**Hand-over note: parcel service, walk-up flats**

The customer delivers parcels and hot meals to blocks without lifts. Their couriers lose most of their time on the stairs. They want a stair-climbing delivery robot that drives from the van to the flat door and hands over one load unattended. They would take 40 a year and service them in their own small workshop, so the covers must come off with hand tools without dismantling the drive.

**Load**
- 15 kg, up to 340 x 380 x 250 mm, within 5 degrees of level on stairs.
- At handover at least 150 mm of it stands clear of the opening. Some customers use wheelchairs.
- Locked on the way: a 300 N pull on a door must not open it.

**Route**
- Stairs of 180 mm rise and 260 mm tread, ramps of 35 degrees, kerbs of 250 mm.
- At most 630 mm wide, for 700 mm doorways, and 1,050 mm high.
- Turns on the spot on a landing 1,050 mm deep.
- At least 5 km/h on the flat.
- Rain, puddles and winter grit.

**Machine**
- 70 kg empty. Two people lift it into the van.
- 48 V, to suit their chargers; 6 hours on a charge.
- If power fails it stands still on a 35 degree ramp, and the load doesn't drop.
- Emergency stop to ISO 13850.

**Money:** EUR 20,000 a robot in parts and labour, and no more than EUR 30,000 of tooling in all.

**Making:** we have machining, sheet metal, welding, plastics working, printing and assembly. Regular suppliers do castings, mouldings, extrusions, gears, circuit boards, grinding and coatings.

**Design reasoning**

**What the stairs ask**

One step measures √(180² + 260²) = 316 mm from edge to edge. My mass tally comes to 78 kg, not 70, so I size for 93 kg loaded, or 912 N. A 35 degree ramp then takes 912 x sin 35° = 523 N. For shocks I put three times half the weight on one wheel: 1,370 N.

**Soft wheels instead of clusters or tracks**

Three-wheel clusters are the usual answer. For these steps their arms are 316/√3 = 183 mm. With wheels of 70 mm radius, two clusters need axles 506 mm apart and stand 962 mm long. At a width of 562 mm they sweep a circle of some 1,110 mm, too much for the landing. Tracks must lie on three edges, 632 mm, and scrub over all of it in every turn.

I choose four driven wheels of 296 mm with rubber spokes. The rim yields round a step's edge, and grip pulls the wheel up the riser. The tyre is natural rubber of 90 Shore A, 32 mm wide, with a 10 mm rim and 18 spokes. It is alike on both faces, so one mould serves both sides of the robot. Spokes this narrow are weak sideways, so six pairs of folding links tie rim to hub. They run dry on plastic bearings, because grit would turn grease into paste.

**A wheelbase that changes length**

With the rear wheels against the first riser and the front ones on the second step, the axles differ by 360 mm in height. At 560 mm wheelbase the front axle stands √(560² − 360²) − 148 = 281 mm past the first riser, 21 mm onto the second tread. At 460 mm it would be 138 mm past, short of the tread. On the landing 460 mm is better: the robot sweeps 940 mm and keeps 55 mm from the wall on either side, against 1,020 mm and 15 when long. So the rear frame slides 100 mm on two size 15 profile rails. Both rear wheels at peak torque push with 2 x 75/0.148 = 1,014 N; the self-locking actuator holds 1,500 N.

**Keeping the parcel level**

At 560 mm the chassis slopes by asin(360/560) = 40 degrees. A tilting tray inside a fixed box would need 380 sin 40° + 250 cos 40° = 436 mm of height instead of 280, and the robot would grow to 1,072 mm. I tilt the whole box, from 0 to 40 degrees, on a hinge 10 mm behind and 150 mm above the front axle. On the stairs the parcel's middle then lies 206 mm ahead of the rear axle. Fixed in the same place it would lie 66 mm ahead. The box levels only with the nose uphill, so the robot comes down backwards, watched by a rear camera.

An electric cylinder lifts the box on a lever of 71 to 87 mm. Box and parcel are estimated at 37.5 kg. With their centre 240 mm behind the hinge, well beyond the box's middle, they need 37.5 x 9.81 x 0.24 = 88 N m, or 1,240 N at the shortest lever. The cylinder gives 1,500 N and has a spring brake.

**Four drives in 562 mm**

A shaft between the axles would need a 100 mm take-up, so each wheel has its own 48 V, 360 W motor and 40:1 planetary reducer. They give 30 N m, 75 at peak. The ramp needs 523 x 0.148/4 = 19 N m a wheel. Two wheels lifting the whole weight up a riser need 912 x 0.148/2 = 67 N m. Two drives lie end to end with 14 mm between them, which sets the width.

The wheel runs on its own 20 mm axle in two 6204 bearings, so shocks bypass the reducer. The 1,370 N act 41 mm outside the outer bearing: 56 N m, or 71 MPa in the 42CrMo4 axle. That bearing carries 1,370 x 70/29 = 3,300 N, half its static rating.

**Folded frames with machined seats**

The front frame is 4 mm 5052 sheet, laser cut and folded. The rear frame is 5 mm, folded and welded. Neither is flat enough for profile rails, so the rail seats are faced by 0.4 mm after bending and the carriage seats by 0.5 mm after welding. The rear axle rocks 4 degrees each way, 18 mm at a wheel, to keep four wheels on uneven ground. Brackets, hubs and hinge blocks are machined from 6061.

**Doors, bolts and tray**

One door would sweep 474 mm across the landing; two leaves sweep half that. A worm motor opens each through a crank and link. A pull of 300 N at the door's edge makes 300 x 0.236 = 71 N m, but the motor's clutch slips at 7. So a solenoid bolt locks each leaf. The parcel rides on a sheet tray that slides out 200 mm on drawer slides.

**Skins within the tooling budget**

Injection moulds for covers this size would use up the EUR 30,000. Six covers are therefore 3 mm ABS, laser cut and bent hot, which asks for flat faces and single bends. Nose, tail and rear cap curve both ways, so they are vacuum formed with 3 degrees of draft. The doors are routed from 15 mm ABS plate, and turret and board lid are printed in PA12. The tyre needs the one closed mould, for 160 a year.

**Power, stop and moving leads**

The 1,150 Wh battery lies low in the nose behind a 4 mm bumper. A safety relay has the drives brake, then cuts torque and applies the spring brakes.

Four leads cross the sliding wheelbase. Each is clipped on both sides and rolls in a U between the clips; the 10 mm motor leads bend at 75 mm radius. Leads to the box cross close to its hinge. Foam seals close the bay, and grommets seal the board's lid.

**Assembly and service**

Drives go into their channels first, then the channels to the frames. Electronics, battery and bumper follow. The box is built on its floor, its shell slides on from behind, and two hinge pins and the cylinder's pin join it to the chassis. Wheels come next and chassis covers last, so these come off with the wheels on and the box raised.

**Check against the brief**

- Load: met; the slides are rated at 45 kg for the 15, and the tray takes 380 x 420 x 280 mm, where 340 x 380 x 250 is asked.
- Level on stairs: 40 degrees of slope less 40 of tilt leave 0, and 5 are allowed. That is met at standstill with the wheelbase at 560 mm, with no range to spare. In motion, to be tested.
- Handover: the 150 mm are met by a parcel at the tray's front edge, which stands 191 mm clear of the hood's. Against the tray's back even the largest stands out only 151 mm, and tolerances can use up that 1 mm, so every parcel must be set at the front. The tray's floor is 434 mm above the ground, between the open doors; whether customers in wheelchairs can reach in there is to be tested.
- 300 N on a door: to be tested.
- Stairs and ramp: torque suffices; grip on wet edges is to be tested.
- 250 mm kerb: to be tested. With the rear wheels at the kerb and 560 mm wheelbase, its edge lies 102 cos 26.5° − 148 sin 26.5° = 25 mm above the axle line. A rear skirt at 30 mm would leave 5 mm, so it ends at 44, just under the frame's floor, and leaves 19. The tyres' sink, estimated at 7 mm on the flat and 16 mm on an edge, takes 7 cos 26.5° + 16 sin 26.5° = 13 mm of them. As that is close, the control draws the wheelbase in to 460 mm before every kerb, where there are 39 mm.
- Width 562 mm of 630, height 916 mm of 1,050, turning circle 940 mm of 1,050: met.
- Speed: met; 4,300 rpm/40 on a 296 mm wheel is 6.0 km/h, against 5.
- Rain and grit: to be tested.
- Mass: missed; some 78 kg against 70. Four separate drives and the sliding frame cost it. At 39 kg a person, it must drive into the van up a ramp instead. Will 78 kg then do?
- 48 V: met by the battery. It charges at 54.6 V and 10 A through a plug with a pilot contact; do the customer's chargers suit that? Six hours: 1,150 x 0.9/155 W = 6.7 h on estimated consumption; to be tested.
- Power failure: missed on the ramp. The cylinder's brake must hold the box's 1,240 N, a figure that its maker has yet to confirm. On the ramp with the nose uphill, the rear brakes alone hold 2 x 40 = 80 N m against 523 x 0.148 = 77. Grip is to be tested. With the nose downhill the rear wheels carry little and the front brakes hold only 2 x 24 = 48 N m. The 48 is too little and the 80 leaves no margin, so the control takes ramps only nose uphill, like stairs, and each rear brake must hold the 67 N m of a riser: 67/40 = 1.7 N m at the motor. Whether a sudden stop then tips it has to be worked out.
- ISO 13850: missed on height and colour. The button sits on the tail, 250 mm above the ground, where 600 is asked, and its background isn't yellow. There it bolts to the rear frame and faces whoever follows the robot. It must move to the box, at least 600 mm up, on yellow. Its two-channel lead then has to pass the box's floor and cross the hinge to the safety relay, and that route has to be worked out.
- Covers: met. A prop, which isn't in the model yet, is to come with each robot to secure the raised box. At 40 degrees 72 mm of the cylinder's 19 mm rod stand bare between its tube and the clevis. The prop is 70 mm of steel tube, 40 mm outside and 20 inside, slit 20 mm wide to go over the rod. A 400 mm handle opposite the slit lets it be pushed on from behind, with the hands clear of the box. The box is let down onto it before anyone reaches under, and a strap then secures it.
- Cost and tooling: not costed, so EUR 20,000 a robot and EUR 30,000 of tooling both stay open. Folded sheet, hot-bent covers and a single closed mould serve them.

**Still to do**

The model below has none of these changes yet. All hold up its release.

1. Find rear brakes that fit between the drives, and do the tipping sum.
2. Relocate the stop button and route its lead.
3. Ask the customer about weight, van ramp and chargers.
4. Run the open tests, the kerb's among them.
5. Draw the prop, settle the cylinder's brake, and cost robot and tooling.

design.py (build123d, millimetres) builds the pieces and their assembly, and ends with product, the parts list, where each made piece names the folder of its shop programs. Its other words: bodies: what moves as one, the first standing still; joins: how the copies of a body hold; joints: a tree, each at 0 in the pose drawn; flexible: thin and springy; stops: copies that meet at the end of a range; loops: pins that close a linkage; couples: gears, screws, belts and cables; cables: drawn only; order: each copy with the way it comes from, and how far; show: about six seconds of the product at work; prop: only held or worked on; carries: the load of its use; yearly: how many are made in a year; spec: the ratings, loads, sizes and flows of such a product; drives: what moves each axis; tools: tool points with their payload. Part 1 of 5:

FILE: design.py
"""Stair-climbing delivery robot: four flexible wheels, a telescoping chassis and a self-levelling cargo box."""
import math
from collections import defaultdict

from build123d import *


# ---- Axes. Chassis sizes run from the front or the rear axle, box sizes from the box's hinge; x forward, y left
CLIMB, PITCH_MAX = 34, 40  # the chassis' slope on the steps; the most that the box makes up for
WHEELBASE_MIN, WHEELBASE_TRAVEL, WHEELBASE_OUT = 460, 100, 60
WHEELBASE = WHEELBASE_MIN + WHEELBASE_OUT
HINGE_X, HINGE_Z = -10, 150
ROCKER_Z, ROCKER_SWING = 28, 4
DOOR_SWING, TRAY_TRAVEL = 90, 200
TREAD, STEPS, STAIR_W, RISER_GAP = 260, 3, 760, 14
SIDES = (1, -1)

# ---- Threads: ISO 261 coarse pitch, ISO 273 medium clearance, hexagon key
THREAD_PITCH = {3: 0.5, 4: 0.7, 5: 0.8, 6: 1.0, 8: 1.25, 10: 1.5}
CLEAR = {3: 3.4, 4: 4.5, 5: 5.5, 6: 6.6, 8: 9, 10: 11}
KEY_AF = {3: 2.5, 4: 3, 5: 4, 6: 5, 8: 6}
SUNK_HEAD = 2.24  # ISO 10642: head over thread
CLINCH = {4: (5.4, 7.9, 2), 5: (6.4, 8.7, 2), 6: (8.7, 11, 4)}  # hole, body, height
CLINCH_SHANK, STANDOFF_D, STANDOFF_L = 0.9, 4.2, 12
BUTTON_HEAD = {3: (5.7, 1.65, 2), 4: (7.6, 2.2, 2.5), 5: (9.5, 2.75, 3), 6: (10.5, 3.3, 4), 8: (14, 4.4, 5)}  # ISO 7380: diameter, height, key
CAP_HEAD = {4: 7, 5: 8.5}  # ISO 4762
FIT, SEAT_FIT, SHAFT_FIT, LEAD_IN = 0.05, 0.02, 0.01, 0.5  # a slip fit comes off the shaft; a bearing grips with one ring only: in an N7 bore, or on a k6 shaft
SEAT_PLAY = 0.01  # its other ring slides, in an H7 bore or on a g6 shaft
EDGE_BREAK = 0.3  # brushed by hand on the frames that a hand can reach from below, which are too long for the tumbler
BUSHES, BUSH_LIP = {"Link": (12, 14, 20, 9), "Pivot": (18, 20, 26, 22)}, 1  # bore, outside, flange, length
WASHERS = {4: (4.3, 9, 0.8), 10: (10.5, 20, 2), 12: (13, 24, 2.5)}  # ISO 7089: bore, diameter, thickness

# ---- Wheel; z runs outward along the axle from the drive bracket's face
DRIVE_Y = 180
WHEEL_R, RIM_T, TYRE_W, TYRE_BORE, TYRE_Z = 148, 10, 32, 100, 65
SPOKES, TYRE_HARDNESS = 18, "90 Shore A"
SPOKE_GAPS = ((77, 0, 8), (107, 24, 9.5), (WHEEL_R - RIM_T, 40, 12.5))  # radius, sweep and width in degrees of the gap between two spokes
LINK_PAIRS, RIM_PIN_R, RIM_BOSS, RIM_PIN_D, PIVOT_R = 6, 138, 16, 6, 64
LINK_L, INNER_LINK, INNER_LINK_T, OUTER_LINK, OUTER_LINK_T = 50, (24, 18), 8, (20, 12), 10  # a link's widths at both ends, and its thickness at the tip
LINK_BOSS, FORK, FORK_SLOT, END_PLAY = (16, 18), (28, 20), 22, 0.4  # boss and fork: reach from the pivot, thickness
LINK_PIN_D, LINK_THREAD, LINK_HEAD_H, KNEE_PIN_D, KNEE_GRIP, RIM_COLLAR_D = BUSHES["Link"][0], 8, 4, 10, 0.02, 10
CAP_D, CAP_T, CAP_SCREW_R = 146, 6, 60
CLAMP_D, CLAMP_L = 12, 30  # spacers in the tyre limit its squeeze and drive it
TYRE_GRIP = 0.97  # its holes are moulded under size
HUB_FLANGE_T, HUB_BOSS, HUB_SPIGOT, HUB_RECESS, HUB_RECESS_Z, END_WASHER_T = 8, 40, 3, 28, 85, 4

# ---- Wheel drive
BRACKET_HALF, BRACKET_T, BRACKET_TOP, PILOT_D, PILOT_L, BOLT_R = 40.5, 12, 48, 56, 4, 35
BRACKET_SIDE_HOLES, BRACKET_TOP_HOLES = (-24, 24), (-28, 28)
HOUSING_D, HOUSING_L, HOUSING_FLANGE, HOUSING_FLANGE_T = 58, 56, 84, 8
AXLE_D, BEARING_D, BEARING_W, INNER_BEARING_Z, OUTER_BEARING_Z = 20, 47, 14, 4, 33  # 6204; the outer one locates the axle, the inner one floats
BEARING_END = OUTER_BEARING_Z + BEARING_W
CLIP_GROOVE, CLIP_GROOVE_W, CLIP_T = 49.5, 1.85, 1.75  # DIN 472
SEAL_BORE, SEAL_D, SEAL_W = 30, 40, 7
STUB_D, STUB_L, COLLAR_D, AXLE_END, AXLE_THREAD = 16, 40, 26, 84, 17
HUB_KEY, STUB_KEY = (6, 25, 69, 3.5), (5, 28, -24, 3)  # DIN 6885: width, length, middle, depth in the shaft
RATIO, REDUCER_D, REDUCER_L, MOTOR_D, MOTOR_L, MOTOR_FLANGE_T, MOTOR_BOLT_R = 40, 80, 58, 76, 58, 8, 45
BRAKE_D, BRAKE_L, ENCODER_D, ENCODER_L, GLAND_R, RELEASE_R, RELEASE_HOLE = 72, 31, 42, 14, 28, 39, 12
MOTOR_Z = -BRACKET_T - REDUCER_L
BRAKE_Y = DRIVE_Y + MOTOR_Z - MOTOR_L - BRAKE_L / 2
GLAND_Y = BRAKE_Y - (BRAKE_L + ENCODER_L) / 2
CHANNEL_T, CHANNEL_NOTCH, SHIM_T, SHIM_L = 4, (14, 5), 0.5, 62
CHANNEL_INSIDE = BRACKET_HALF + SHIM_T
YOKE_W, YOKE_FOOT, YOKE_LEG, YOKE_BAR, YOKE_SCREWS, YOKE_THREAD = 40, 12, 17, 8, ((-15, 41), (15, 41)), 10  # the pivot block
BUFFER_D, BUFFER_H, BUFFER_STUD = 20, 20, 12
PIVOT_D, PIVOT_L, PIVOT_THREAD, PIVOT_HOLE, PIVOT_BORE, PIVOT_SPACER = 12, 110, 16, 12.1, 12.2, 6  # the rocker's shoulder screw

# ---- Front frame
FRAME_T, FLOOR_Z, FRAME_HALF, FRAME_FRONT, FRAME_REAR = 4, BRACKET_TOP, 200, 100, -385
DECK_Z, BUMPER_Z = FLOOR_Z + FRAME_T, FLOOR_Z - FRAME_T
WALL_TOP, WALL_KNEE, WALL_LOW = 120, -135, 85
BUMPER_TOP, BUMPER_FLANGE, BUMPER_SCREW_X, BUMPER_SCREW_Y = 153, 36, 82, (140, 176)
RAIL_FACING, RAIL_PAD_W, RAIL_PAD_R = 0.4, 28, 8  # both rails' seats are faced in one plane after bending
RAIL_Z = DECK_Z - RAIL_FACING
RAIL_Y, RAIL_X, RAIL_L, RAIL_PITCH, RAIL_H, CARRIAGE_H, CARRIAGE_GRID, CARRIAGE_THREAD = 162, -250, 260, 60, 15, 28, 26, 6  # size 15 profile rail
RAIL_HOLES = [k * RAIL_PITCH for k in range(-2, 3)]
RAIL_DOWEL, RAIL_DOWEL_X, RAIL_DOWEL_UP, BLOCK_DOWEL, BLOCK_DOWEL_X = (4, 8), (-100, 100), 3, (6, 12), (-10, 10)  # ISO 2338
BLOCK_Y, BLOCK_T, BLOCK_R, BLOCK_FOOT, BLOCK_SCREWS = 156, 16, 24, 35, (-22, 22)
HINGE_D, HINGE_BEARING_D, HINGE_BEARING_W = 15, 35, 11  # 6202
PIN_PILOT, PIN_FLANGE, PIN_FLANGE_T, PIN_BOLT_R, PIN_END, PIN_PULLER = 22, 44, 5, 17, 143, (6, 10)
HINGE_SHIM = (15, 21, 0.5)  # DIN 988
SENSOR_SCREWS, SENSOR_T = ((-9, -27), (9, -27)), 9
CLEVIS_L, CLEVIS_W, CLEVIS_H, CLEVIS_BASE, CLEVIS_PIN_Z, CLEVIS_SLOT, CLEVIS_SCREWS = 30, 39, 35, 10, 23, 20.4, (-8, 8)
EYE_D, EYE_W, EYE_HOLE = 20, 20, 10.1
LIFT_FOOT_X, LIFT_HEAD_X = -55, -300
LIFT_MOTOR, LIFT_TUBE, LIFT_NECK, LIFT_MOTOR_END, LIFT_TUBE_END, LIFT_ROD_L = 57, 50, 22, 125, 265, 160
LIFT_SHUT, LIFT_STROKE, NUT_L = 293, 60, 20
STRETCH_SHUT, STRETCH_Z = 205, DECK_Z + CLEVIS_PIN_Z  # the wheelbase actuator, pin to pin
WELL_HALF, WELL_X = 60, -280  # open well for the rear cables
MOTOR_CABLE_HOLES = ((-106, 40), (-132, 40))
GROMMETS = {"Motor": (20, 4, 10), "Loom": (30, 4, 10), "Saddle": (16, 5, 10), "Bulkhead": (25, 3, 16), "Lead": (16, 2, 8), "Door": (6, 2, 3),  # hole, panel, bore; they are split,
            "Trunk": (25, 4, 10), "Supply": (25, 4, 7), "Relay": (20, 4, 6), "Board": (18, 4, 5), "Signal": (12, 4, 5)}  # and go in after the lead's plug has passed the hole
P_CLIP_D, P_CLIP_W, P_CLIP_AXIS, P_CLIP_REACH, P_CLIP_LEGS, POST_L = 10, 14.4, 7.3, 14, 1.8, 80
LOOM_CLIP = ((-68, -60), 270)  # the cable's place, the way to the screw
BATTERY_X, BATTERY_HALF, BATTERY_H, BATTERY_BOLT, BATTERY_THREAD = (-35, 35, 86), (128, 188), (80, 95), (56, 158), 14  # between the hinge blocks, and ahead of them
DRIVER_SIZE, DRIVERS_AT = (150, 31, 70), ((-145, 121), (-305, 121))
LIFT_DRIVER_SIZE, LIFT_DRIVER_AT = (104, 31, 45), (-204, 84)
CONVERTER_SIZE, CONVERTER_AT = (100, 32, 60), (-332, -118)
CONTACTOR_SIZE, CONTACTOR_AT = (66, 48, 86), (-83, 168)
RELAY_SIZE, RELAY_AT = (84, 44, 60), (-88, -112)
RESISTOR_SIZE, RESISTOR_AT = (100, 24, 18), (-320, 82)
UNIT_SCREW_END = 10  # from a unit's end to its fixing screw
BOARD_L, BOARD_W, BOARD_T, BOARD_R, BOARD_HOLE_END, HEADER_ROW, CHASSIS_BOARD_AT = 110, 80, 1.6, 3, 5, 32, (-210, -88)
HEADERS = {**{name: (x, HEADER_ROW) for name, x in (("onward", 35), ("bridge 1", 16), ("stop", -1), ("output 1", -14.5), ("bridge 2", -27.5), ("output 2", -40.5))},
           **{name: (x, -HEADER_ROW) for name, x in (("supply", 35), ("bridge 3", 16.5), ("CAN", 4), ("sonar 1", -5), ("sonar 2", -14), ("door 1", -25), ("door 2", -38))},
           **{name: (-50, y) for name, y in (("output 3", 19), ("lock 1", 8), ("lock 2", -8))}}
LID_WALL, LID_TOP, LID_GAP, LID_H, LID_FLANGE, LID_EAR = 2, 4, 6, 44, (8, 4), 74
LID_GROMMETS = {"Trunk": ("onward",), "Supply": ("supply",), "Relay": ("stop",), "Board": ("bridge 2", "door 1"), "Signal": ("output 3", "CAN")}  # JST plugs across corners: VH-5 22.4, VH-4 19, XH-5 15.9, PH-5 12.6, XH-2 9.3, ZH-3 7
PLUG, PLUG_H = 16, 12  # an angled, keyed and sealed plug on a unit

# ---- Rear frame
SADDLE_T, SADDLE_GAP, SADDLE_HALF, SADDLE_TOP, SADDLE_FOOT = 5, 46.2, 186, 148, 15
SADDLE_EAR, SADDLE_NOTCH = 82, 45
SADDLE_X, THICK_BEND_R = SADDLE_GAP + SADDLE_T, 7.5
ARM_Z, ARM_END, ARM_INNER, CARRIAGES_X = RAIL_Z + CARRIAGE_H, 322, 142, (215, 295)
ARM_WAYS, ARM_WAY_D = (90, 150, 255), 9  # a key reaches the rails' screws through these, as the wheelbase is run out
ARM_FACING, ARM_PAD_X = 0.5, 180  # the carriages' seats are faced in one plane after welding
SPACER_L, TAIL_LEAD_Y, TAIL_LEAD_HOLE = 8, 90, 11
MOTOR_CLIP_AT, CLIP_POST_L = (-45, 66), 35  # two clips, back to back on a post, hold the rear motors' leads above the skirt
STRETCH_FOOT_X = SADDLE_X + CLEVIS_PIN_Z + STRETCH_SHUT - WHEELBASE_MIN

# ---- Service loops across the wheelbase: the rear motors' leads lie on a shelf, the stop button's and the tail light's stand beside it
LOOP_R, LOOP_Y, LOOP_Z, CLIP_RISE = 75, 11, 99, 15  # the motor leads' bend and its middle; the top of shelf and clip bar; the standoff from clip to clip
CLIP_BAR_X, CLIP_BAR_W, CLIP_BAR_TAB, TAB_PLAY = 134, 16, 10, 0.2  # the moving clips stand so far ahead of the rear axle
CLIP_BAR_Y = LOOP_Y - LOOP_R - P_CLIP_REACH
SHELF_CLIP, LEAD_CLIP = ((-361, LOOP_Y + LOOP_R), 270), ((-376, CLIP_BAR_Y - P_CLIP_REACH), 90)  # the fixed clips, on the shelf and on the deck
LOOP_SHELF_T, LOOP_SHELF_X, LOOP_SHELF_Y, LOOP_SHELF_STEP = 3, (-372, -231), (-30, 101), (-270, 62)  # the step clears the lift driver
LEAD_WAY_Z = 125  # through the saddle's cheek

# ---- Chassis covers
SKIN_T, FORMED_T, SEAM_GAP = 3, 2.8, 0.1
BODY_HALF, BODY_TOP, BODY_SKIRT, BODY_R, SLOT_HALF = 209, 162, 22, 14, 33
FLANK_REAR, NOSE_SEAM, NOSE_X, NOSE_R, NOSE_T, OPENING_X, OPENING_HALF = -254, 28, 110, 8, 2.6, -58, 191
FRONT_ARCH = ((-121, BODY_SKIRT - 1), (-118, 66), (-95, 93))
FLANK_SCREWS, FLANK_SCREW_Z = (-120, -5), 108  # one lies behind the wheel's rim, the other is reached between two spokes
RIB_X, RIB_T, RIB_DEPTH, GLIDE = -131, 6, 12, (100, 15, 0.8)
NOSE_SCREWS = ((82, -40), (82, 40))
REAR_HALF, REAR_TOP, REAR_SKIRT, REAR_R = 205, 157, 44, 12  # the skirt ends just under the frame's floor, to clear a kerb
REAR_END, SLOT_END, SLOT_LIP, LIP_START, TAIL_SEAM, TAIL_X, TAIL_SKIRT, TAIL_R = 321, 54, 22, 90, -25, -SADDLE_X - SPACER_L - FORMED_T, 2, 10
REAR_ARCH = ((TAIL_SEAM - 1, 122), (-11, 142, 16), (70, 142), (98, 113), (117, REAR_SKIRT - 1))
COVER_SEAMS, SEAM_SCORE = (16, 122), 0.3  # two hairline joints round the rear cover are scored
TAIL_SCREWS = ((-128, 131), (128, 131))
DECK_SCREWS, DECK_SCREW_Y, DECK_PAD_W = (10, 70), 115, 30
TAIL_RELIEF = (8, 56)  # for the bearing housing: depth, height
TAIL_NOTCH, TAIL_BAR, TAIL_BAR_Z = (80, 70, 50), (240, 17), 111  # notch: half widths below and above, height
STOP_AT, STOP_HOLE, STOP_RECESS = (158, 102), 22.3, 50  # 22 mm panel hole, IEC 60947-5-1
RETURN_DEEP, RETURN_DRAFT, RETURN_R = 9, 15, 4  # the walls that turn in round the notch and the stop button
COVER_DRAFT = 3  # for vacuum forming
STRAP_L, STRAP_LAPS, STRAP_T = 340, (12, 16), 2  # behind a seam: its lap on the bent and on the formed cover

# ---- Box
BOX_HALF, BOX_BOTTOM, BOX_TOP, SHOULDER_R, CHINE_R = 237, 98, 498, 40, 12
HOOD_FRONT, HOOD_REAR, HOOD_RETURN, HOOD_SCREWS, HOOD_SCREW_Y = 101, -391, 208, (-360, -160, 40), 216.5
BRACE_SCREW_Y, BRACE_SCREW_Z, BRACE_EDGE, BRACE_LEG = (30, 168), (345, 363, 387), 8, 32  # in the back of the bay
SIDE_SCREW_X, SIDE_SCREW_Z, TAB_W, TAB_RELIEF = (-362, 70), (130, 447), 14, 6
FACE_X, FACE_LEAN, FACE_R = -434, 5, 6  # the rear face: at the box's bottom, its lean, its edge
MID_SCREW, CAP_SCREW, STAY_W, STAY_SCREWS = (sum(SIDE_SCREW_X) / 2, SIDE_SCREW_Z[1]), (112, 24), 28, (-7, 7)  # in the middle of each side; under the rear panel
POWER_AT, POWER_HOLE = (-357, 368), 19.2  # on the left side, some 650 above the ground
CHARGE_AT, CHARGE_D, CHARGE_DEEP = (POWER_AT[0], 324), 20, 24
LINE_W, LINE_T, LINE_X, LINE_KNEE, LINE_Z, LINE_SLANT, LINE_END = 12, 2, -327, 450, 295, 13, 93
LED_W, LED_T, LED_SLOT, LED_LONG, LED_SHORT, LED_TAIL = 7, 1.8, 8, 300, 125, 225
GLOW_HALF, GLOW_W, GLOW_TOP, GLOW_FOOT, GLOW_T, GLOW_R = 228, 36, 390, 38, 10, 6  # rear light frame; heights along the rear face
PANEL_HALF, PANEL_FOOT, PANEL_TOP, PANEL_T = 190, 30, 352, 6
PANEL_GROOVES, GROOVE_HALF, GROOVE_W, GROOVE_DEPTH = (106, 184, 262), 143, 3, 2
GRIP_HALF, GRIP_H, GRIP_LOW, GRIP_DEPTH = 112, 24, 9, 2
WINDOW, WINDOW_V, WINDOW_T = (108, 22), 63, 2
HATCH, PANEL_SCREW_U, PANEL_SCREW_V, NUT_PLATE = (168, 45, 335), 181, (70, 190, 310), (14, 4)
HATCH_R, LEDGE, GASKET_W, GASKET_T, GASKET_GROOVE = 12, (300, 7), 4, 3, (5, 2)
SONAR_D, SONAR_PITCH, SONAR_BODY, SONAR_U, SONAR_V = 12, 33, (48, 15, 6), 180, 19
TURRET_X, TURRET_D, TURRET_H, TURRET_WALL = -152, 150, 70, 2.5
LIDAR_D, LIDAR_BASE, LIDAR_BAND, LIDAR_CAP, LIDAR_SCREW_R = 85, 26, 28, 21, 32
MAST_R, MAST_L, ROOF_WASHER, LIDAR_PLATE_D, LIDAR_PLATE_T = 55, 40, (5.3, 15, 1), 128, 4
TURRET_FOOT, TURRET_SCREW_R, TURRET_BOSS = (134, 5), 57, 11
O_RING, COLLAR_H, O_GROOVE = 3.5, 8, (90.6, 4.8)
KEEL_HALF, KEEL_LOW, KEEL_SLOPE, KEEL_RUN, KEEL_BOW, KEEL_BOW_LEAN, KEEL_BOW_GAP = 185, (-35, 10), 19, 240, (15, 26), 16, 22
KEEL_SCREWS, KEEL_SCREW_Y = (-235, -125), 198
DOOR_AXIS_X, DOOR_T, DOOR_SKIN, DOOR_R, DOOR_GAP, DOOR_NOTCH = 99, 15, 3.5, 5, 1, (65, 126)
KNUCKLE_D, LEAF_T, LEAF_W, LEAF_H, LEAF_SCREW_Y, DOOR_HINGES_Z = 7, 3, 22, 56, 222, (188, 408)
LEAF_SCREWS = ((-20, 20), (-9, 9))  # into the door, through the portal
DOOR_X = DOOR_AXIS_X + KNUCKLE_D / 2
DOOR_BAR, DOOR_BAR_Y, DOOR_SONAR = 175, 118, (186, 111)
DOOR_POCKETS, DOOR_POCKET_R = ((8, 199, 134, 385), (8, 199, 461, 490)), 6  # y and z

# ---- Inside the box
PAN_Z, PAN_T, PAN_HALF, PAN_FRONT = BOX_BOTTOM + SKIN_T, 4, 224, 96
PAN_TOP = PAN_Z + PAN_T
CHEEK_T, CHEEK_Y, CHEEK_REAR, CHEEK_FRONT, KEEL_END = 5, 165, -230, 22, -322
TONGUE = (110, 30)  # half widths at its root and its end
KEEL_BOLTS = [(x, s * 135) for x in (-210, -110, 0) for s in SIDES]
LOOM_HOLE, SERVICE_HOLE, SPEAKER_AT, SPEAKER_D = (-60, -60), (-60, 110), (-295, -120), 57
HOOD_STAY_Z, CAP_STAY_X = 408, -378
TRAY_T, TRAY_HALF, TRAY_Z, TRAY_TOP, TRAY_REAR, TRAY_FRONT = 2, 192, 134, 400, -330, 92
SLIDE_T, SLIDE_H, SLIDE_L, SLIDE_X, SLIDE_Z, SLIDE_SCREWS = 12.7, 45, 400, -115, 230, (-160, 0, 160)  # side-mounted drawer slide
LINER_T, LINER_HALF, LINER_TOP, LINER_REAR, LINER_FRONT = 2, TRAY_HALF + SLIDE_T, 438, -331, 88
ROOF_Z = LINER_TOP + LINER_T
ROOF_POST_L = BOX_TOP - SKIN_T - ROOF_Z  # three posts carry the hood's roof
LINER_SCREWS = (-310, -130, 15)
PLATE_T, BULKHEAD_X, BULKHEAD_HALF, BULKHEAD_SCREW_Y, BULKHEAD_SCREW_X = 3, -335, 200, 170, (-354, -318)
PORTAL_X, PORTAL_HALF, PORTAL_LIP, PORTAL_SCREW_X, PORTAL_SCREW_Y, PORTAL_FOOT_Y = DOOR_AXIS_X - KNUCKLE_D / 2, 233, 128, 76, 100, 145
SEALS = {"Lintel": (429, 10, 10), "Jamb": (320, 10, 10), "Sill": (203, 10, 12), "Meeting": (364, 10, 3), "Floor": (416, 6, 10)}  # foam strips: length, width, free height
LINTEL_Z, SILL_Z, FLOOR_SEAL_Z, DOOR_LEAD_Y, BAY_LED_X = 453, 135, 101.9, 195, -82
LOCK_SIZE, LOCK_Y, LOCK_SCREW_Y, BOLT_D, BOLT_STROKE = (26, 54, 22), 17, (30, 58), 8, 10
KEEPER, KEEPER_W, KEEPER_Y, KEEPER_REACH, KEEPER_SCREW_Y = (50, 30, 5), 18, 10, 40, (21.5, 33.5)
LOCK_X, LOCK_Z = DOOR_X - KEEPER_REACH, LINER_TOP - LOCK_SIZE[2] / 2
CRANK, DOOR_LINK, CRANK_T, CRANK_Z = (-14, 70), (-75, 66), 8, 426  # both as x and inboard
LINK_W, LINK_T, LINK_HOLE, LINK_PLAY, CLUTCH = 14, 5, 6.1, 0.2, (36, 14)
WORM_BOX, WORM_END, WORM_GRID, WORM_SHAFT, WORM_FLAT = (58, 40, 33), 18, [(x, y) for x in (-35, 13) for y in (-15, 15)], 8, 3
LUG_LEGS, LUG_T, LUG_L, LUG_SCREWS = 30, 5, 40, (-12, 12)
PUSHER_Y, PUSHER_X, PUSHER_L, PUSHER_SCREWS, PUSHER_HEAD_X, PUSHER_AXIS = 75, -325, 320, (-315, -290), 30, 13
CAMERA_SIZE, CAMERA_SCREWS, FRONT_CAMERA_X, REAR_CAMERA_AT, CAMERA_TILT = (23, 99, 20), (-22.5, 22.5), 102, (-431, 155), 25
SHELF_T, SHELF_HALF, SHELF_SCREW_Y, SHELF_SCREW_Z = 2, 50, 35, 214
COMPUTER_SIZE, COMPUTER_AT, MODEM_SIZE, MODEM_AT, BOX_BOARD_AT = (130, 105, 45), (-100, 340), (90, 70, 25), (-120, 220), (90, 320)
JUNCTION_SIZE, JUNCTION_AT = (70, 30, 24), (135, 215)

# ---- Frames
REAR = Location((0, 0, WHEEL_R), (0, -CLIMB, 0))
FRONT = REAR * Pos(WHEELBASE, 0, 0)
BOX = FRONT * Location((HINGE_X, 0, HINGE_Z), (0, CLIMB, 0))
FACE = Plane((FACE_X, 0, BOX_BOTTOM), x_dir=(0, -1, 0), z_dir=(-math.cos(math.radians(FACE_LEAN)), 0, -math.sin(math.radians(FACE_LEAN))))
REAR_CAMERA = Location((REAR_CAMERA_AT[0], 0, REAR_CAMERA_AT[1]), (0, 0, 180)) * Rot(0, CAMERA_TILT, 0)  # close behind its window, it sees from level to 54 degrees down
RISE = WHEELBASE * math.sin(math.radians(CLIMB)) / 2
LIFT_FOOT = (FRONT * Pos(LIFT_FOOT_X, 0, DECK_Z + CLEVIS_PIN_Z)).position
LIFT_HEAD = (BOX * Pos(LIFT_HEAD_X, 0, PAN_Z - CHEEK_T - CLEVIS_PIN_Z)).position
X, Y, Z = Vector(1, 0, 0), Vector(0, 1, 0), Vector(0, 0, 1)
FOOT = (Align.CENTER, Align.CENTER, Align.MIN)
CUT = Mode.SUBTRACT


# ---- Features that many pieces share
def level(z):
    """Sketch plane (x, y); grows upward."""
    return Plane.XY.offset(z)


def across(x):
    """Sketch plane (y, z); grows forward."""
    return Plane.YZ.offset(x)


def side(y):
    """Sketch plane (x, z); grows to the right."""
    return Plane.XZ.offset(-y)


def facing(at, normal, x_dir=None):
    return Location(Plane(at, x_dir=x_dir, z_dir=normal))


def polar(r, angle, *z):
    return (r * math.cos(math.radians(angle)), r * math.sin(math.radians(angle)), *z)


def circle_of(r, count, z, start=0):
    return [polar(r, start + 360 * k / count, z) for k in range(count)]


def both_sides(points):
    """A half outline, and its mirror image back to the start."""
    return [*points, *[(-p[0], *p[1:]) for p in points[::-1]]]


def outline(plane, points):
    """A polygon; a third number rounds that corner."""
    with BuildSketch(plane) as sketch:
        with BuildLine():
            FilletPolyline(*[p[:2] for p in points], radius=[p[2] if len(p) > 2 else 0 for p in points], close=True)
        make_face()
    return sketch.sketch


def slab(plane, points, depth, mode=Mode.ADD):
    extrude(outline(plane, points), depth, dir=plane.z_dir, mode=mode)


def band(points, width):
    """The outline of a strip that lies to the left of a line; a third number is the inner radius of that bend."""
    line = [Vector(*p[:2]) for p in points]
    ways = [(b - a).normalized() for a, b in zip(line, line[1:])]
    near, far = [], []
    for p, at, a, b in zip(points, line, ways[:1] + ways, ways + ways[-1:]):
        left, r = a.cross(b).Z > 0, p[2] if len(p) > 2 else 0
        beside = at + Z.cross(a + b) * width / (1 + a.dot(b))
        near.append((at.X, at.Y, r and r + width * left))
        far.append((beside.X, beside.Y, r and r + width * (not left)))
    return near + far[::-1]


def flange(start, end, away, toward, t, width):
    """Folds a square flange from the sheet's edge; start and end lie on the face that it folds toward."""
    plane = Plane(start, x_dir=away, z_dir=Vector(away).cross(Vector(toward)))
    length = (Vector(end) - Vector(start)).dot(plane.z_dir)
    slab(plane.offset(min(length, 0)), band([(t, width), (t, 0, t), (-1, 0)], t), abs(length))


def break_edges(sheet, t, size):
    """Chamfers the edges between a sheet's two faces and its cut rim; with no size they stay as the laser leaves them."""
    rim, faces = set(), set()
    for face in sheet.faces():
        (rim if 2 * face.area < t * face.outer_wire().length else faces).update(face.edges())
    if size:
        chamfer([edge for edge in sheet.edges() if edge in rim and edge in faces], size)


def block(x, y, z, mode=Mode.ADD):
    with Locations((sum(x) / 2, sum(y) / 2, sum(z) / 2)):
        Box(abs(x[1] - x[0]), abs(y[1] - y[0]), abs(z[1] - z[0]), mode=mode)


def rounded(plane, spots, size, r, depth, mode=Mode.ADD, turn=0):
    """Rounded rectangles, or slots if r is left at 0."""
    with BuildSketch(plane) as sketch:
        with Locations(*spots):
            RectangleRounded(*size, r, rotation=turn) if r else SlotOverall(*size, rotation=turn)
    extrude(sketch.sketch, depth, dir=plane.z_dir, mode=mode)


def turned(profile, mode=Mode.ADD):
    """Revolves a list of (diameter, z) about z."""
    revolve(outline(Plane.XZ, [(d / 2, z) for d, z in profile]), Axis.Z, mode=mode)


def peg(spots, way, d, length, mode=Mode.ADD):
    with Locations(*[facing(p, way) for p in spots]):
        Cylinder(d / 2, length, align=FOOT, mode=mode)


def drill(spots, way, d, depth):
    peg(spots, way, d, depth, CUT)


def tap(spots, way, m, depth):
    """A blind thread, drilled three pitches deeper."""
    core = m - THREAD_PITCH[m]
    drill(spots, way, m, depth)
    drill(spots, way, core, depth + 3 * THREAD_PITCH[m])
    with Locations(*[facing(Vector(p) + Vector(way) * (depth + 3 * THREAD_PITCH[m]), way) for p in spots]):
        Cone(core / 2, 0, 0.3 * core, align=FOOT, mode=CUT)


def countersink(spots, way, m, depth):
    with Locations(*[facing(p, -Vector(way)) for p in spots]):
        CounterSinkHole(CLEAR[m] / 2, SUNK_HEAD * m / 2, depth, 90)


def formed(rim, points, start, depth, edge, wall):
    """A drafted cup on a rim outline, seen from wall inside its skin; depth is the plane where its floor lies."""
    def ring(reach):
        spots = []
        for (y, z, r), sy, sz in zip(points, (-1, -1, 1, 1), (1, -1, -1, 1)):
            shrink = wall + reach * math.tan(math.radians(COVER_DRAFT))
            spots.append((y + sy * shrink, z + sz * shrink, r - shrink))
        return outline(rim.offset(reach), spots)
    with BuildPart() as cup:
        loft([ring(start), ring(110)], ruled=True)
        split(bisect_by=depth.offset(-wall), keep=Keep.BOTTOM)
        fillet(cup.faces().sort_by(Axis(depth.origin, depth.z_dir))[-1].edges(), edge - wall)
    return cup.part


# ---- Chassis covers
def section_of(half, bottom, top, low_r, high_r):
    return [(half, bottom, low_r), (half, top, high_r), (-half, top, high_r), (-half, bottom, low_r)]


def rearward(x):
    """Sketch plane (-y, z); grows to the rear."""
    return Plane((x, 0, 0), x_dir=-Y, z_dir=-X)


def nose_form(wall, start=0):
    return formed(across(NOSE_SEAM), section_of(BODY_HALF, BODY_SKIRT - 30, BODY_TOP, BODY_R, BODY_R), start, across(NOSE_X), NOSE_R, wall)


def make_nose():
    with BuildPart() as nose:
        add(nose_form(0))
        add(nose_form(NOSE_T, -1), mode=CUT)
        split(bisect_by=level(BODY_SKIRT))
    return nose.part


NOSE_INSIDE = NOSE_X - NOSE_T


def make_nose_tab():  # bonded into the nose, screwed under the bumper
    with BuildPart() as tab:
        slab(side(60), band([(68, BUMPER_Z - SKIN_T), (NOSE_INSIDE, BUMPER_Z - SKIN_T, SKIN_T), (NOSE_INSIDE, 100)], SKIN_T), 120)
        drill([(x, y, BUMPER_Z) for x, y in NOSE_SCREWS], -Z, CLEAR[4], SKIN_T)
    return tab.part


def make_left_flank():
    front = NOSE_SEAM - 1
    with BuildPart() as flank:
        slab(across(FLANK_REAR), band([(BODY_HALF, BODY_SKIRT), (BODY_HALF, BODY_TOP, BODY_R - SKIN_T), (SLOT_HALF, BODY_TOP)], SKIN_T), front - FLANK_REAR)
        block((OPENING_X, NOSE_SEAM), (0, OPENING_HALF), (BODY_TOP - SKIN_T, BODY_TOP), CUT)
        slab(side(BODY_HALF), [*FRONT_ARCH, (NOSE_SEAM, FRONT_ARCH[-1][1]), (NOSE_SEAM, FRONT_ARCH[0][1])], SKIN_T, CUT)
        countersink([(x, BODY_HALF, FLANK_SCREW_Z) for x in FLANK_SCREWS], -Y, 4, SKIN_T)
    return flank.part


def make_right_flank():
    return mirror(make_left_flank(), Plane.XZ)


PAD_T = BODY_HALF - SKIN_T - FRAME_HALF


def make_flank_pad():  # bonded into a flank, where it meets the frame
    with BuildPart() as pad:
        rounded(level(0), [(sum(FLANK_SCREWS) / 2, 0)], (FLANK_SCREWS[1] - FLANK_SCREWS[0] + 24, 20), 0, PAD_T)
        drill([(x, 0, 0) for x in FLANK_SCREWS], Z, CLEAR[4], PAD_T)
    return pad.part


def make_flank_rib():  # bonded into a flank, it stands on the frame's wall and holds the top clear of the rear cover
    wall, under = BODY_HALF - SKIN_T, BODY_TOP - SKIN_T
    with BuildPart() as rib:
        slab(level(0), [(wall, WALL_TOP), (wall, under, BODY_R - SKIN_T), (SLOT_HALF + 7, under), (SLOT_HALF + 7, under - RIB_DEPTH / 2),
                        (wall - RIB_DEPTH, under - RIB_DEPTH, 8), (wall - RIB_DEPTH, WALL_TOP)], RIB_T)
    return rib.part


def make_seam_strap():  # bonded across a seam from inside, it locates the formed cover and follows its draft
    slope, (bent, drafted) = math.tan(math.radians(COVER_DRAFT)), STRAP_LAPS
    kink = SEAM_GAP + (SKIN_T - FORMED_T) / slope
    with BuildPart() as strap:
        slab(side(STRAP_L / 2), band([(-drafted, (drafted - kink) * slope), (-kink, 0, 20), (bent, 0)], STRAP_T), STRAP_L)
    return strap.part


DECK_HEADS = [(x, s * DECK_SCREW_Y, REAR_TOP) for x in DECK_SCREWS for s in SIDES]


def rear_cover_sheet():
    start, root, under = TAIL_SEAM + SEAM_GAP, SLOT_HALF + 2 * SKIN_T, REAR_TOP - SKIN_T
    with BuildPart() as cover:
        slab(across(start), band(both_sides([(REAR_HALF, REAR_SKIRT), (REAR_HALF, REAR_TOP, REAR_R - SKIN_T)]), SKIN_T), REAR_END - start)
        for x, half in ((SLOT_END, SLOT_HALF), (LIP_START - 2, root)):
            block((x, REAR_END), (-half, half), (under, REAR_TOP), CUT)
        for s in SIDES:
            flange((LIP_START, s * root, under), (REAR_END, s * root, under), -s * Y, -Z, SKIN_T, SLOT_LIP)
        slab(side(REAR_HALF), [*REAR_ARCH, (REAR_ARCH[0][0], REAR_ARCH[-1][1])], 2 * REAR_HALF, CUT)
        countersink(DECK_HEADS, -Z, 4, SKIN_T)
    return cover.part


def make_rear_cover():
    with BuildPart() as cover:
        add(rear_cover_sheet())
        for x in COVER_SEAMS:
            slab(across(x - SEAM_SCORE / 2), band(both_sides([(REAR_HALF, REAR_SKIRT), (REAR_HALF, REAR_TOP, REAR_R - SEAM_SCORE)]), SEAM_SCORE), SEAM_SCORE, CUT)
    return cover.part


DECK_PAD_T = REAR_TOP - SKIN_T - SADDLE_TOP


def make_deck_pad():  # bonded into the rear cover, where it lies on the saddle
    with BuildPart() as pad:
        rounded(level(0), [(sum(DECK_SCREWS) / 2, 0)], (DECK_SCREWS[1] - DECK_SCREWS[0] + DECK_PAD_W, DECK_PAD_W), 0, DECK_PAD_T)
        drill([(x, 0, 0) for x in DECK_SCREWS], Z, CLEAR[4], DECK_PAD_T)
    return pad.part


NOTCH = both_sides([(TAIL_NOTCH[0] + 3, TAIL_SKIRT - 16, 8), (TAIL_NOTCH[1], TAIL_NOTCH[2], 8)])
TAIL_INSIDE, RETURN_X = TAIL_X + FORMED_T, TAIL_X + RETURN_DEEP


def tail_wells(x, grown):
    """The outlines of the notch and of the stop button's recess."""
    with BuildSketch(across(x)) as recess:
        with Locations(STOP_AT):
            Circle(STOP_RECESS / 2 + grown)
    return [offset(outline(across(x), NOTCH), grown, mode=Mode.PRIVATE) if grown else outline(across(x), NOTCH), recess.sketch]


def tail_form(wall, start=0):
    with BuildPart() as form:
        add(formed(rearward(TAIL_SEAM), section_of(REAR_HALF, TAIL_SKIRT - 40, REAR_TOP, REAR_R, REAR_R), start, rearward(TAIL_X), TAIL_R, wall))
        for well in tail_wells(TAIL_X + wall, wall * math.tan(math.radians(45 - RETURN_DRAFT / 2))):
            extrude(well, RETURN_DEEP + 1, dir=X, taper=RETURN_DRAFT, mode=CUT)
        fillet([edge for mouth in form.faces().sort_by(Axis.X)[0].inner_wires() for edge in mouth.edges()], RETURN_R - wall)
    return form.part


def make_tail():
    with BuildPart() as tail:
        add(tail_form(0))
        add(tail_form(FORMED_T, -1), mode=CUT)
        for floor in tail_wells(RETURN_X, FORMED_T):
            extrude(floor, 2 * FORMED_T, dir=X, mode=CUT)
        split(bisect_by=level(TAIL_SKIRT))
        block((TAIL_SEAM - TAIL_RELIEF[0], TAIL_SEAM), (-REAR_HALF, REAR_HALF), (0, TAIL_RELIEF[1]), CUT)
        rounded(across(TAIL_X), [(0, TAIL_BAR_Z)], TAIL_BAR, 0, FORMED_T, CUT)
        countersink([(TAIL_X, y, z) for y, z in TAIL_SCREWS], X, 4, FORMED_T)
    return tail.part


def make_tail_light():
    with BuildPart() as light:
        rounded(level(0), [(0, 0)], (TAIL_BAR[0] + 12, TAIL_BAR[1] + 12), 0, LINE_T)
    return light.part


# ---- Box shell
BOX_SECTION = section_of(BOX_HALF, BOX_BOTTOM, BOX_TOP, CHINE_R, SHOULDER_R)
LINE_CORNER = LINE_X + (LINE_KNEE - LINE_Z) * math.tan(math.radians(LINE_SLANT))
SLANT_LED = (LINE_X + (LINE_KNEE - 385) * math.tan(math.radians(LINE_SLANT)), 385)
SIDE_LED = ((LINE_CORNER + LINE_END) / 2, LINE_Z)
MASTS = [(TURRET_X + x, y) for x, y, _ in circle_of(MAST_R, 3, 0)]


def side_screws(s, y, xs=SIDE_SCREW_X):
    """The screws that hold a side of the hood to the tabs of bulkhead and portal."""
    return [(x, s * y, z) for x in xs for z in SIDE_SCREW_Z]


def hood_screws(s):
    """All five in one side of the hood: the middle one goes into a stay on the liner."""
    return [*side_screws(s, BOX_HALF), (MID_SCREW[0], s * BOX_HALF, MID_SCREW[1])]


def make_hood():  # the light line's LED strips lie in its slots
    with BuildPart() as hood:
        slab(across(HOOD_REAR), band(both_sides([(HOOD_RETURN, BOX_BOTTOM), (BOX_HALF, BOX_BOTTOM, CHINE_R - SKIN_T), (BOX_HALF, BOX_TOP, SHOULDER_R - SKIN_T)]), SKIN_T), HOOD_FRONT - HOOD_REAR)
        rounded(side(BOX_HALF), [SIDE_LED], (LED_LONG + 10, LED_SLOT), 0, 2 * BOX_HALF, CUT)
        rounded(side(BOX_HALF), [SLANT_LED], (LED_SHORT + 6, LED_SLOT), 0, 2 * BOX_HALF, CUT, 90 + LINE_SLANT)
        rounded(level(BOX_TOP - SKIN_T), [(LINE_X, 0)], (LED_LONG + 10, LED_SLOT), 0, SKIN_T, CUT, 90)
        for z in DOOR_HINGES_Z:
            block((PORTAL_X - 1, HOOD_FRONT), (-BOX_HALF, BOX_HALF), (z - LEAF_H / 2 - 1, z + LEAF_H / 2 + 1), CUT)
        for spots, d in ((MASTS, 6.5), ([(TURRET_X, 0)], 40)):
            drill([(x, y, BOX_TOP) for x, y in spots], -Z, d, SKIN_T)
        drill([(x, s * HOOD_SCREW_Y, BOX_BOTTOM) for x in HOOD_SCREWS for s in SIDES], Z, CLEAR[4], SKIN_T)
        for s in SIDES:
            countersink(hood_screws(s), -s * Y, 4, SKIN_T)
        for (x, z), d in ((POWER_AT, POWER_HOLE), (CHARGE_AT, CHARGE_D + 0.2)):
            drill([(x, BOX_HALF, z)], -Y, d, SKIN_T)
    return hood.part


def make_light_line():  # crosses the roof, drops down each side and runs forward
    half, shift = LINE_W / 2, LINE_W / 2 * math.tan(math.radians(45 - LINE_SLANT / 2))
    knee = half * math.tan(math.radians(LINE_SLANT / 2))
    path = [(LINE_X - half, BOX_TOP + 10), (LINE_X - half, LINE_KNEE - knee), (LINE_CORNER - shift, LINE_Z - half, 22), (LINE_END, LINE_Z - half)]
    with BuildPart() as line:
        slab(across(HOOD_REAR), band(both_sides([(-BOX_HALF, LINE_Z - LINE_W), (-BOX_HALF, BOX_TOP, SHOULDER_R)]), LINE_T), HOOD_FRONT - HOOD_REAR)
        slab(side(BOX_HALF + 5), band(path, LINE_W), 2 * BOX_HALF + 10, Mode.INTERSECT)
    return line.part


def cap_form(wall, start=0):
    return formed(rearward(HOOD_REAR - SEAM_GAP), BOX_SECTION, start, FACE, FACE_R, wall)


GLOW_LEDS = [((s * (GLOW_HALF - GLOW_W / 2), 205), 90) for s in SIDES] + [((0, GLOW_TOP - GLOW_W / 2), 0)]
REAR_SONAR_HOLES = [(s * SONAR_U + k * SONAR_PITCH / 2, SONAR_V) for s in SIDES for k in SIDES]
PANEL_SCREWS = [(s * PANEL_SCREW_U, v) for s in SIDES for v in PANEL_SCREW_V]
CAP_HEADS = [FACE.from_local_coords((s * CAP_SCREW[0], CAP_SCREW[1])) for s in SIDES]


def make_rear_cap():
    inside = FACE.offset(-FORMED_T)
    with BuildPart() as cap:
        add(cap_form(0))
        add(cap_form(FORMED_T, -1), mode=CUT)
        slab(inside, section_of(*HATCH, HATCH_R, HATCH_R), FORMED_T, CUT)
        for spot, turn in GLOW_LEDS:
            rounded(inside, [spot], (LED_LONG + 10, LED_SLOT), 0, FORMED_T, CUT, turn)
        drill([inside.from_local_coords(p) for p in PANEL_SCREWS], FACE.z_dir, CLEAR[5], FORMED_T)
        drill([inside.from_local_coords(p) for p in REAR_SONAR_HOLES], FACE.z_dir, SONAR_D + 0.3, FORMED_T)
        countersink(CAP_HEADS, -FACE.z_dir, 4, FORMED_T)
    return cap.part


GLOW = both_sides([(GLOW_HALF, GLOW_TOP, 32), (GLOW_HALF, GLOW_FOOT, 12), (GLOW_HALF - GLOW_W, GLOW_FOOT, 12), (GLOW_HALF - GLOW_W, GLOW_TOP - GLOW_W, 7)])


def make_light_frame():
    with BuildPart() as frame:
        slab(level(0), GLOW, GLOW_T)
        fillet(frame.edges().group_by(Axis.Z)[-1], GLOW_R)
    return frame.part


PANEL = section_of(PANEL_HALF, PANEL_FOOT, PANEL_TOP, 14, 6)
GRIPS = (both_sides([(GRIP_HALF + 8, PANEL_TOP + 8), (GRIP_HALF - 6, PANEL_TOP - GRIP_H, 6)]),
         both_sides([(GRIP_HALF + 4, PANEL_FOOT - 8), (GRIP_HALF - 6, PANEL_FOOT + GRIP_LOW, 6)]))
APERTURE = (WINDOW[0] - 8, WINDOW[1] - 6)


def round_hatch(by):
    """The outline that lies so far outside the hatch."""
    return section_of(HATCH[0] + by, HATCH[1] - by, HATCH[2] + by, HATCH_R + by, HATCH_R + by)


def hatch_band(width):
    middle = 1 + GASKET_GROOVE[0] / 2
    return outline(level(0), round_hatch(middle + width / 2)) - outline(level(0), round_hatch(middle - width / 2))


def make_rear_panel():
    with BuildPart() as panel:
        slab(level(0), PANEL, PANEL_T)
        for grip in GRIPS:
            slab(level(PANEL_T - GRIP_DEPTH), grip, GRIP_DEPTH, CUT)
        rounded(level(PANEL_T - GROOVE_DEPTH), [(0, v) for v in PANEL_GROOVES], (2 * GROOVE_HALF, GROOVE_W), 0, GROOVE_DEPTH, CUT)
        rounded(level(PANEL_T - WINDOW_T), [(0, WINDOW_V)], WINDOW, 0, WINDOW_T, CUT)
        rounded(level(0), [(0, WINDOW_V)], APERTURE, 0, PANEL_T, CUT)
        countersink([(u, v, PANEL_T) for u, v in PANEL_SCREWS], -Z, 4, PANEL_T)  # for flush security screws
        extrude(hatch_band(GASKET_GROOVE[0]), GASKET_GROOVE[1], dir=Z, mode=CUT)
    return panel.part


def make_nut_plate():  # tapped M4 for the rear panel, and bonded behind the hatch's rim
    (width, t), ends = NUT_PLATE, PANEL_SCREW_V[-1] - PANEL_SCREW_V[0]
    with BuildPart() as plate:
        rounded(level(0), [(0, PANEL_SCREW_V[1])], (ends + 2 * width, width), 0, t, turn=90)
        drill([(0, v, 0) for v in PANEL_SCREW_V], Z, 4, t)
    return plate.part


def make_panel_ledge():  # carries the rear panel on the hatch's sill
    with BuildPart() as ledge:
        rounded(level(0), [(0, 0)], LEDGE, 0, SKIN_T)
    return ledge.part


def make_camera_window():
    with BuildPart() as window:
        rounded(level(0), [(0, 0)], (WINDOW[0] - 0.4, WINDOW[1] - 0.4), 0, WINDOW_T)
    return window.part


TURRET_GASKET, O_RING_Z = (TURRET_D + TURRET_FOOT[0]) / 2, TURRET_H - COLLAR_H / 2
TURRET_SCREWS, TURRET_SEAT = circle_of(TURRET_SCREW_R, 3, TURRET_H, 60), ROOF_WASHER[2] + MAST_L + LIDAR_PLATE_T

def make_turret():
    top, inner, bore, collar = TURRET_D - 4, TURRET_D - 2 * TURRET_WALL, LIDAR_D + 1.5, O_GROOVE[0] + 2 * TURRET_WALL
    (foot, foot_t), (width, depth) = TURRET_FOOT, GASKET_GROOVE
    with BuildPart() as turret:
        turned([(foot, 0), (TURRET_D, 0), (top, TURRET_H), (bore, TURRET_H), (bore, TURRET_H - COLLAR_H), (collar, TURRET_H - COLLAR_H), (collar, TURRET_H - TURRET_WALL),
                (inner - 4, TURRET_H - TURRET_WALL), (inner, foot_t), (foot, foot_t)])
        fillet(turret.edges().group_by(Axis.Z)[-1].sort_by(SortBy.LENGTH)[-1], 3)
        peg(TURRET_SCREWS, -Z, TURRET_BOSS, TURRET_H - TURRET_SEAT)  # three bosses, screwed down onto the lidar's plate
        countersink(TURRET_SCREWS, -Z, 4, TURRET_H - TURRET_SEAT)
        drill([(0, 0, O_RING_Z - O_GROOVE[1] / 2)], Z, *O_GROOVE)
        turned([(TURRET_GASKET - width, 0), (TURRET_GASKET + width, 0), (TURRET_GASKET + width, depth), (TURRET_GASKET - width, depth)], CUT)
    return turret.part


def make_left_keel_cover():
    inner, top = KEEL_HALF - SKIN_T, PAN_Z - 2 * SKIN_T
    run, bow = Vector(*polar(1, 180 - KEEL_SLOPE)), Vector(*polar(1, 90 - KEEL_BOW_LEAN))
    heel, stem = Vector(KEEL_LOW) - Z.cross(run) * 2 * SKIN_T, Vector(KEEL_BOW) + Z.cross(bow) * 2 * SKIN_T
    tip, head = heel + run * KEEL_RUN, stem + bow * ((top - stem.Y) / bow.Y)
    on_side = lambda p, y=inner: Vector(p.X, y, p.Y)
    with BuildPart() as cover:
        slab(side(KEEL_HALF), [(p.X, p.Y) for p in (heel, Vector(heel.X + 2, KEEL_LOW[1]), Vector(stem.X, KEEL_LOW[1]), stem, head, Vector(tip.X, top), tip)], SKIN_T)
        flange(on_side(heel), on_side(tip), on_side(Z.cross(run), 0), -Y, SKIN_T, inner - SLOT_HALF - 2)
        flange(on_side(stem), on_side(head - bow * 2), on_side(-Z.cross(bow), 0), -Y, SKIN_T, inner - KEEL_BOW_GAP)
        flange((tip.X + 6, KEEL_HALF, top), (head.X - 6, KEEL_HALF, top), Z, Y, SKIN_T, HOOD_RETURN - KEEL_HALF - 1)
        drill([(x, KEEL_SCREW_Y, BOX_BOTTOM) for x in KEEL_SCREWS], Z, CLEAR[4], SKIN_T)
    return cover.part


def make_right_keel_cover():
    return mirror(make_left_keel_cover(), Plane.XZ)


# ---- Doors: the left leaf, as it hangs
DOOR = [(DOOR_GAP, DOOR_NOTCH[1], 6), (DOOR_NOTCH[0] - 8, DOOR_NOTCH[1], 6), (DOOR_NOTCH[0], BOX_BOTTOM, 6), (BOX_HALF, BOX_BOTTOM, CHINE_R),
        (BOX_HALF, BOX_TOP, SHOULDER_R), (DOOR_GAP, BOX_TOP, 6)]
DOOR_SONAR_POCKET = (SONAR_BODY[0] + 2, SONAR_BODY[1] + 2)
DOOR_WIRE_WAY = ((DOOR_SONAR[0], 126), (40, 12))
LUG_AT = (BOX_HALF - CRANK[1], CRANK_Z + LUG_T - 19)
DOOR_THREADS = [(LEAF_SCREW_Y, z + dz) for z in DOOR_HINGES_Z for dz in LEAF_SCREWS[0]] + [(LUG_AT[0] + dy, LUG_AT[1]) for dy in LUG_SCREWS] + [(y, LOCK_Z) for y in KEEPER_SCREW_Y]
DOOR_THREAD_DEPTH = 10


def make_left_door():
    back, depth = across(DOOR_X), DOOR_T - DOOR_SKIN
    with BuildPart() as door:
        slab(back, DOOR, DOOR_T)
        fillet(door.edges().group_by(Axis.X)[-1], DOOR_R)
        for y0, y1, z0, z1 in DOOR_POCKETS:
            rounded(back, [((y0 + y1) / 2, (z0 + z1) / 2)], (y1 - y0, z1 - z0), DOOR_POCKET_R, depth, CUT)
        rounded(back, [DOOR_SONAR], DOOR_SONAR_POCKET, 0, depth, CUT)
        rounded(back, [DOOR_WIRE_WAY[0]], DOOR_WIRE_WAY[1], 0, depth, CUT, 90)
        rounded(back, [(DOOR_BAR_Y, LINE_Z)], (LED_SHORT + 10, LED_SLOT), 0, DOOR_T, CUT)
        drill([(DOOR_X, DOOR_SONAR[0] + k * SONAR_PITCH / 2, DOOR_SONAR[1]) for k in SIDES], X, SONAR_D + 0.3, DOOR_T)
        tap([(DOOR_X, y, z) for y, z in DOOR_THREADS], X, 4, DOOR_THREAD_DEPTH)
    return door.part


def make_right_door():
    return mirror(make_left_door(), Plane.XZ)


LINING_T = 2
LINING_AT = (sum(DOOR_POCKETS[0][:2]) / 2, sum(DOOR_POCKETS[0][2:]) / 2)


def make_door_lining():
    y0, y1, z0, z1 = DOOR_POCKETS[0]
    way, hole, lead = DOOR_LEAD_Y - LINING_AT[0], GROMMETS["Door"][0], GROMMETS["Door"][2] + 0.5
    with BuildPart() as lining:
        rounded(level(0), [(0, 0)], (y1 - y0 + 10, z1 - z0 + 10), 8, LINING_T)
        drill([(way, 0, 0)], Z, hole, LINING_T)
        block((way, y1), (-lead / 2, lead / 2), (0, LINING_T), CUT)  # the door's finished lead is laid in from the hinge's edge
    return lining.part


def make_door_light():
    with BuildPart() as light:
        rounded(level(0), [(0, 0)], (DOOR_BAR, LINE_W), 0, LINE_T)
    return light.part


# ---- Wheel
CAP_SCREWS = circle_of(CAP_SCREW_R, LINK_PAIRS, 0, 180 / LINK_PAIRS)
RIM_PINS = circle_of(RIM_PIN_R, LINK_PAIRS, 0)


def make_tyre():  # alike on both faces, so that the spokes trail on either side; under 300 N it sinks 7 on the flat and 16 on a step's edge, but is drawn round
    phase = 180 / SPOKES - SPOKE_GAPS[-1][1]
    lead, trail = ([polar(r, phase + sweep + s * width / 2) for r, sweep, width in SPOKE_GAPS] for s in SIDES)
    with BuildSketch() as gap:
        with BuildLine():
            ThreePointArc(*lead)
            ThreePointArc(lead[-1], polar(SPOKE_GAPS[-1][0], phase + SPOKE_GAPS[-1][1]), trail[-1])
            ThreePointArc(*trail)
            Line(trail[0], lead[0])
        make_face()
        fillet(gap.vertices(), 2.5)
    with BuildPart() as tyre:
        with BuildSketch():
            Circle(WHEEL_R)
            with PolarLocations(0, SPOKES):
                add(gap.sketch, mode=CUT)
            with Locations(*RIM_PINS):
                Circle(RIM_BOSS / 2)
                Circle(TYRE_GRIP * RIM_PIN_D / 2, mode=CUT)
            with Locations(*CAP_SCREWS):
                Circle(TYRE_GRIP * CLAMP_D / 2, mode=CUT)
            Circle(TYRE_GRIP * TYRE_BORE / 2, mode=CUT)
        extrude(amount=TYRE_W / 2, both=True)
        fillet(tyre.edges().filter_by(GeomType.CIRCLE).group_by(SortBy.LENGTH)[-1], 2)
    return tyre.part


def make_hub_cap():
    with BuildPart() as cap:
        Cylinder(CAP_D / 2, CAP_T, align=FOOT)
        countersink([(x, y, CAP_T) for x, y, _ in CAP_SCREWS], -Z, 6, CAP_T)
    return cap.part


HUB_Z, CAP_Z, TYRE_FACE = TYRE_Z - HUB_FLANGE_T, TYRE_Z + CLAMP_L, TYRE_Z + TYRE_W
PIVOTS = circle_of(PIVOT_R, LINK_PAIRS, HUB_Z)
HUB_BACK = [(AXLE_D + 2 * LEAD_IN, BEARING_END), (SEAL_BORE - 3, BEARING_END), (SEAL_BORE, BEARING_END + 2), (SEAL_BORE, HUB_Z), (CAP_D, HUB_Z)]
HUB_FRONT = [(CAP_D, TYRE_Z), (TYRE_BORE, TYRE_Z), (TYRE_BORE, TYRE_Z + HUB_SPIGOT - LEAD_IN), (TYRE_BORE - 2 * LEAD_IN, TYRE_Z + HUB_SPIGOT),
             (HUB_BOSS, TYRE_Z + HUB_SPIGOT), (HUB_BOSS, CAP_Z)]
HUB_KEYWAY = AXLE_D / 2 + 2.8  # DIN 6885


def make_hub():
    with BuildPart() as hub:
        turned([*HUB_BACK, *HUB_FRONT, (HUB_RECESS, CAP_Z), (HUB_RECESS, HUB_RECESS_Z), (AXLE_D, HUB_RECESS_Z), (AXLE_D, BEARING_END + LEAD_IN)])
        block((0, HUB_KEYWAY), (-HUB_KEY[0] / 2, HUB_KEY[0] / 2), (BEARING_END, CAP_Z), CUT)
        drill([(x, y, HUB_Z) for x, y, _ in CAP_SCREWS], Z, 6, HUB_FLANGE_T)
        drill(PIVOTS, Z, LINK_THREAD, HUB_FLANGE_T)
    return hub.part


def link_outline(widths):
    lean = math.degrees(math.acos((widths[0] - widths[1]) / 2 / LINK_L))
    root, tip = ([Vector(x, 0) + polar(width / 2, angle) for angle in (lean, end, -lean)] for x, width, end in zip((0, LINK_L), widths, (180, 0)))
    with BuildSketch() as bar:
        with BuildLine():
            ThreePointArc(*root)
            Line(root[-1], tip[-1])
            ThreePointArc(*tip)
            Line(tip[0], root[0])
        make_face()
    return bar.sketch


def link(widths, boss, t, holes):
    """A bar that is stepped down on both faces beyond the boss at its root."""
    reach, thick = boss
    extrude(link_outline(widths), thick / 2, both=True)
    for s in SIDES:
        block((reach, 2 * LINK_L), (-LINK_L, LINK_L), (s * t / 2, s * thick), CUT)
    for x, d in zip((0, LINK_L), holes):
        drill([(x, 0, -thick / 2)], Z, d, thick)


INNER_BORES, OUTER_BORES, FORK_GAP = (BUSHES["Link"][1], KNEE_PIN_D - KNEE_GRIP), (KNEE_PIN_D + 2 * FIT, RIM_PIN_D + 2 * FIT), INNER_LINK_T + END_PLAY


def make_inner_link():  # two bushes in its boss bear the side load of a skid turn; the knee's pin is pressed into its tongue
    with BuildPart() as bar:
        link(INNER_LINK, LINK_BOSS, INNER_LINK_T, INNER_BORES)
    return bar.part


def make_outer_link():  # acetal: it runs dry on both stainless pins, at the knee with an ear on either side of the tongue
    with BuildPart() as bar:
        link(OUTER_LINK, FORK, OUTER_LINK_T, OUTER_BORES)
        block((-LINK_L, FORK_SLOT), (-LINK_L, LINK_L), (-FORK_GAP / 2, FORK_GAP / 2), CUT)
    return bar.part


LINK_SHOULDER = LINK_BOSS[1] + 2 * BUSH_LIP + END_PLAY
LINK_Z = HUB_Z - LINK_SHOULDER / 2
RIM_COLLAR_Z, RIM_PIN_THREAD = LINK_Z + (OUTER_LINK_T + END_PLAY) / 2 - TYRE_Z, 9
RIM_PIN_END = RIM_COLLAR_Z - OUTER_LINK_T - END_PLAY
RIM_PIN_SHANK = [(RIM_PIN_D - 0.6, TYRE_W), (RIM_PIN_D, TYRE_W - 0.3), (RIM_PIN_D, 0), (RIM_COLLAR_D, 0)]
RIM_PIN_JOURNAL = [(RIM_PIN_D - 0.6, RIM_PIN_END), (RIM_PIN_D, RIM_PIN_END + 0.3), (RIM_PIN_D, RIM_COLLAR_Z), (RIM_COLLAR_D, RIM_COLLAR_Z)]
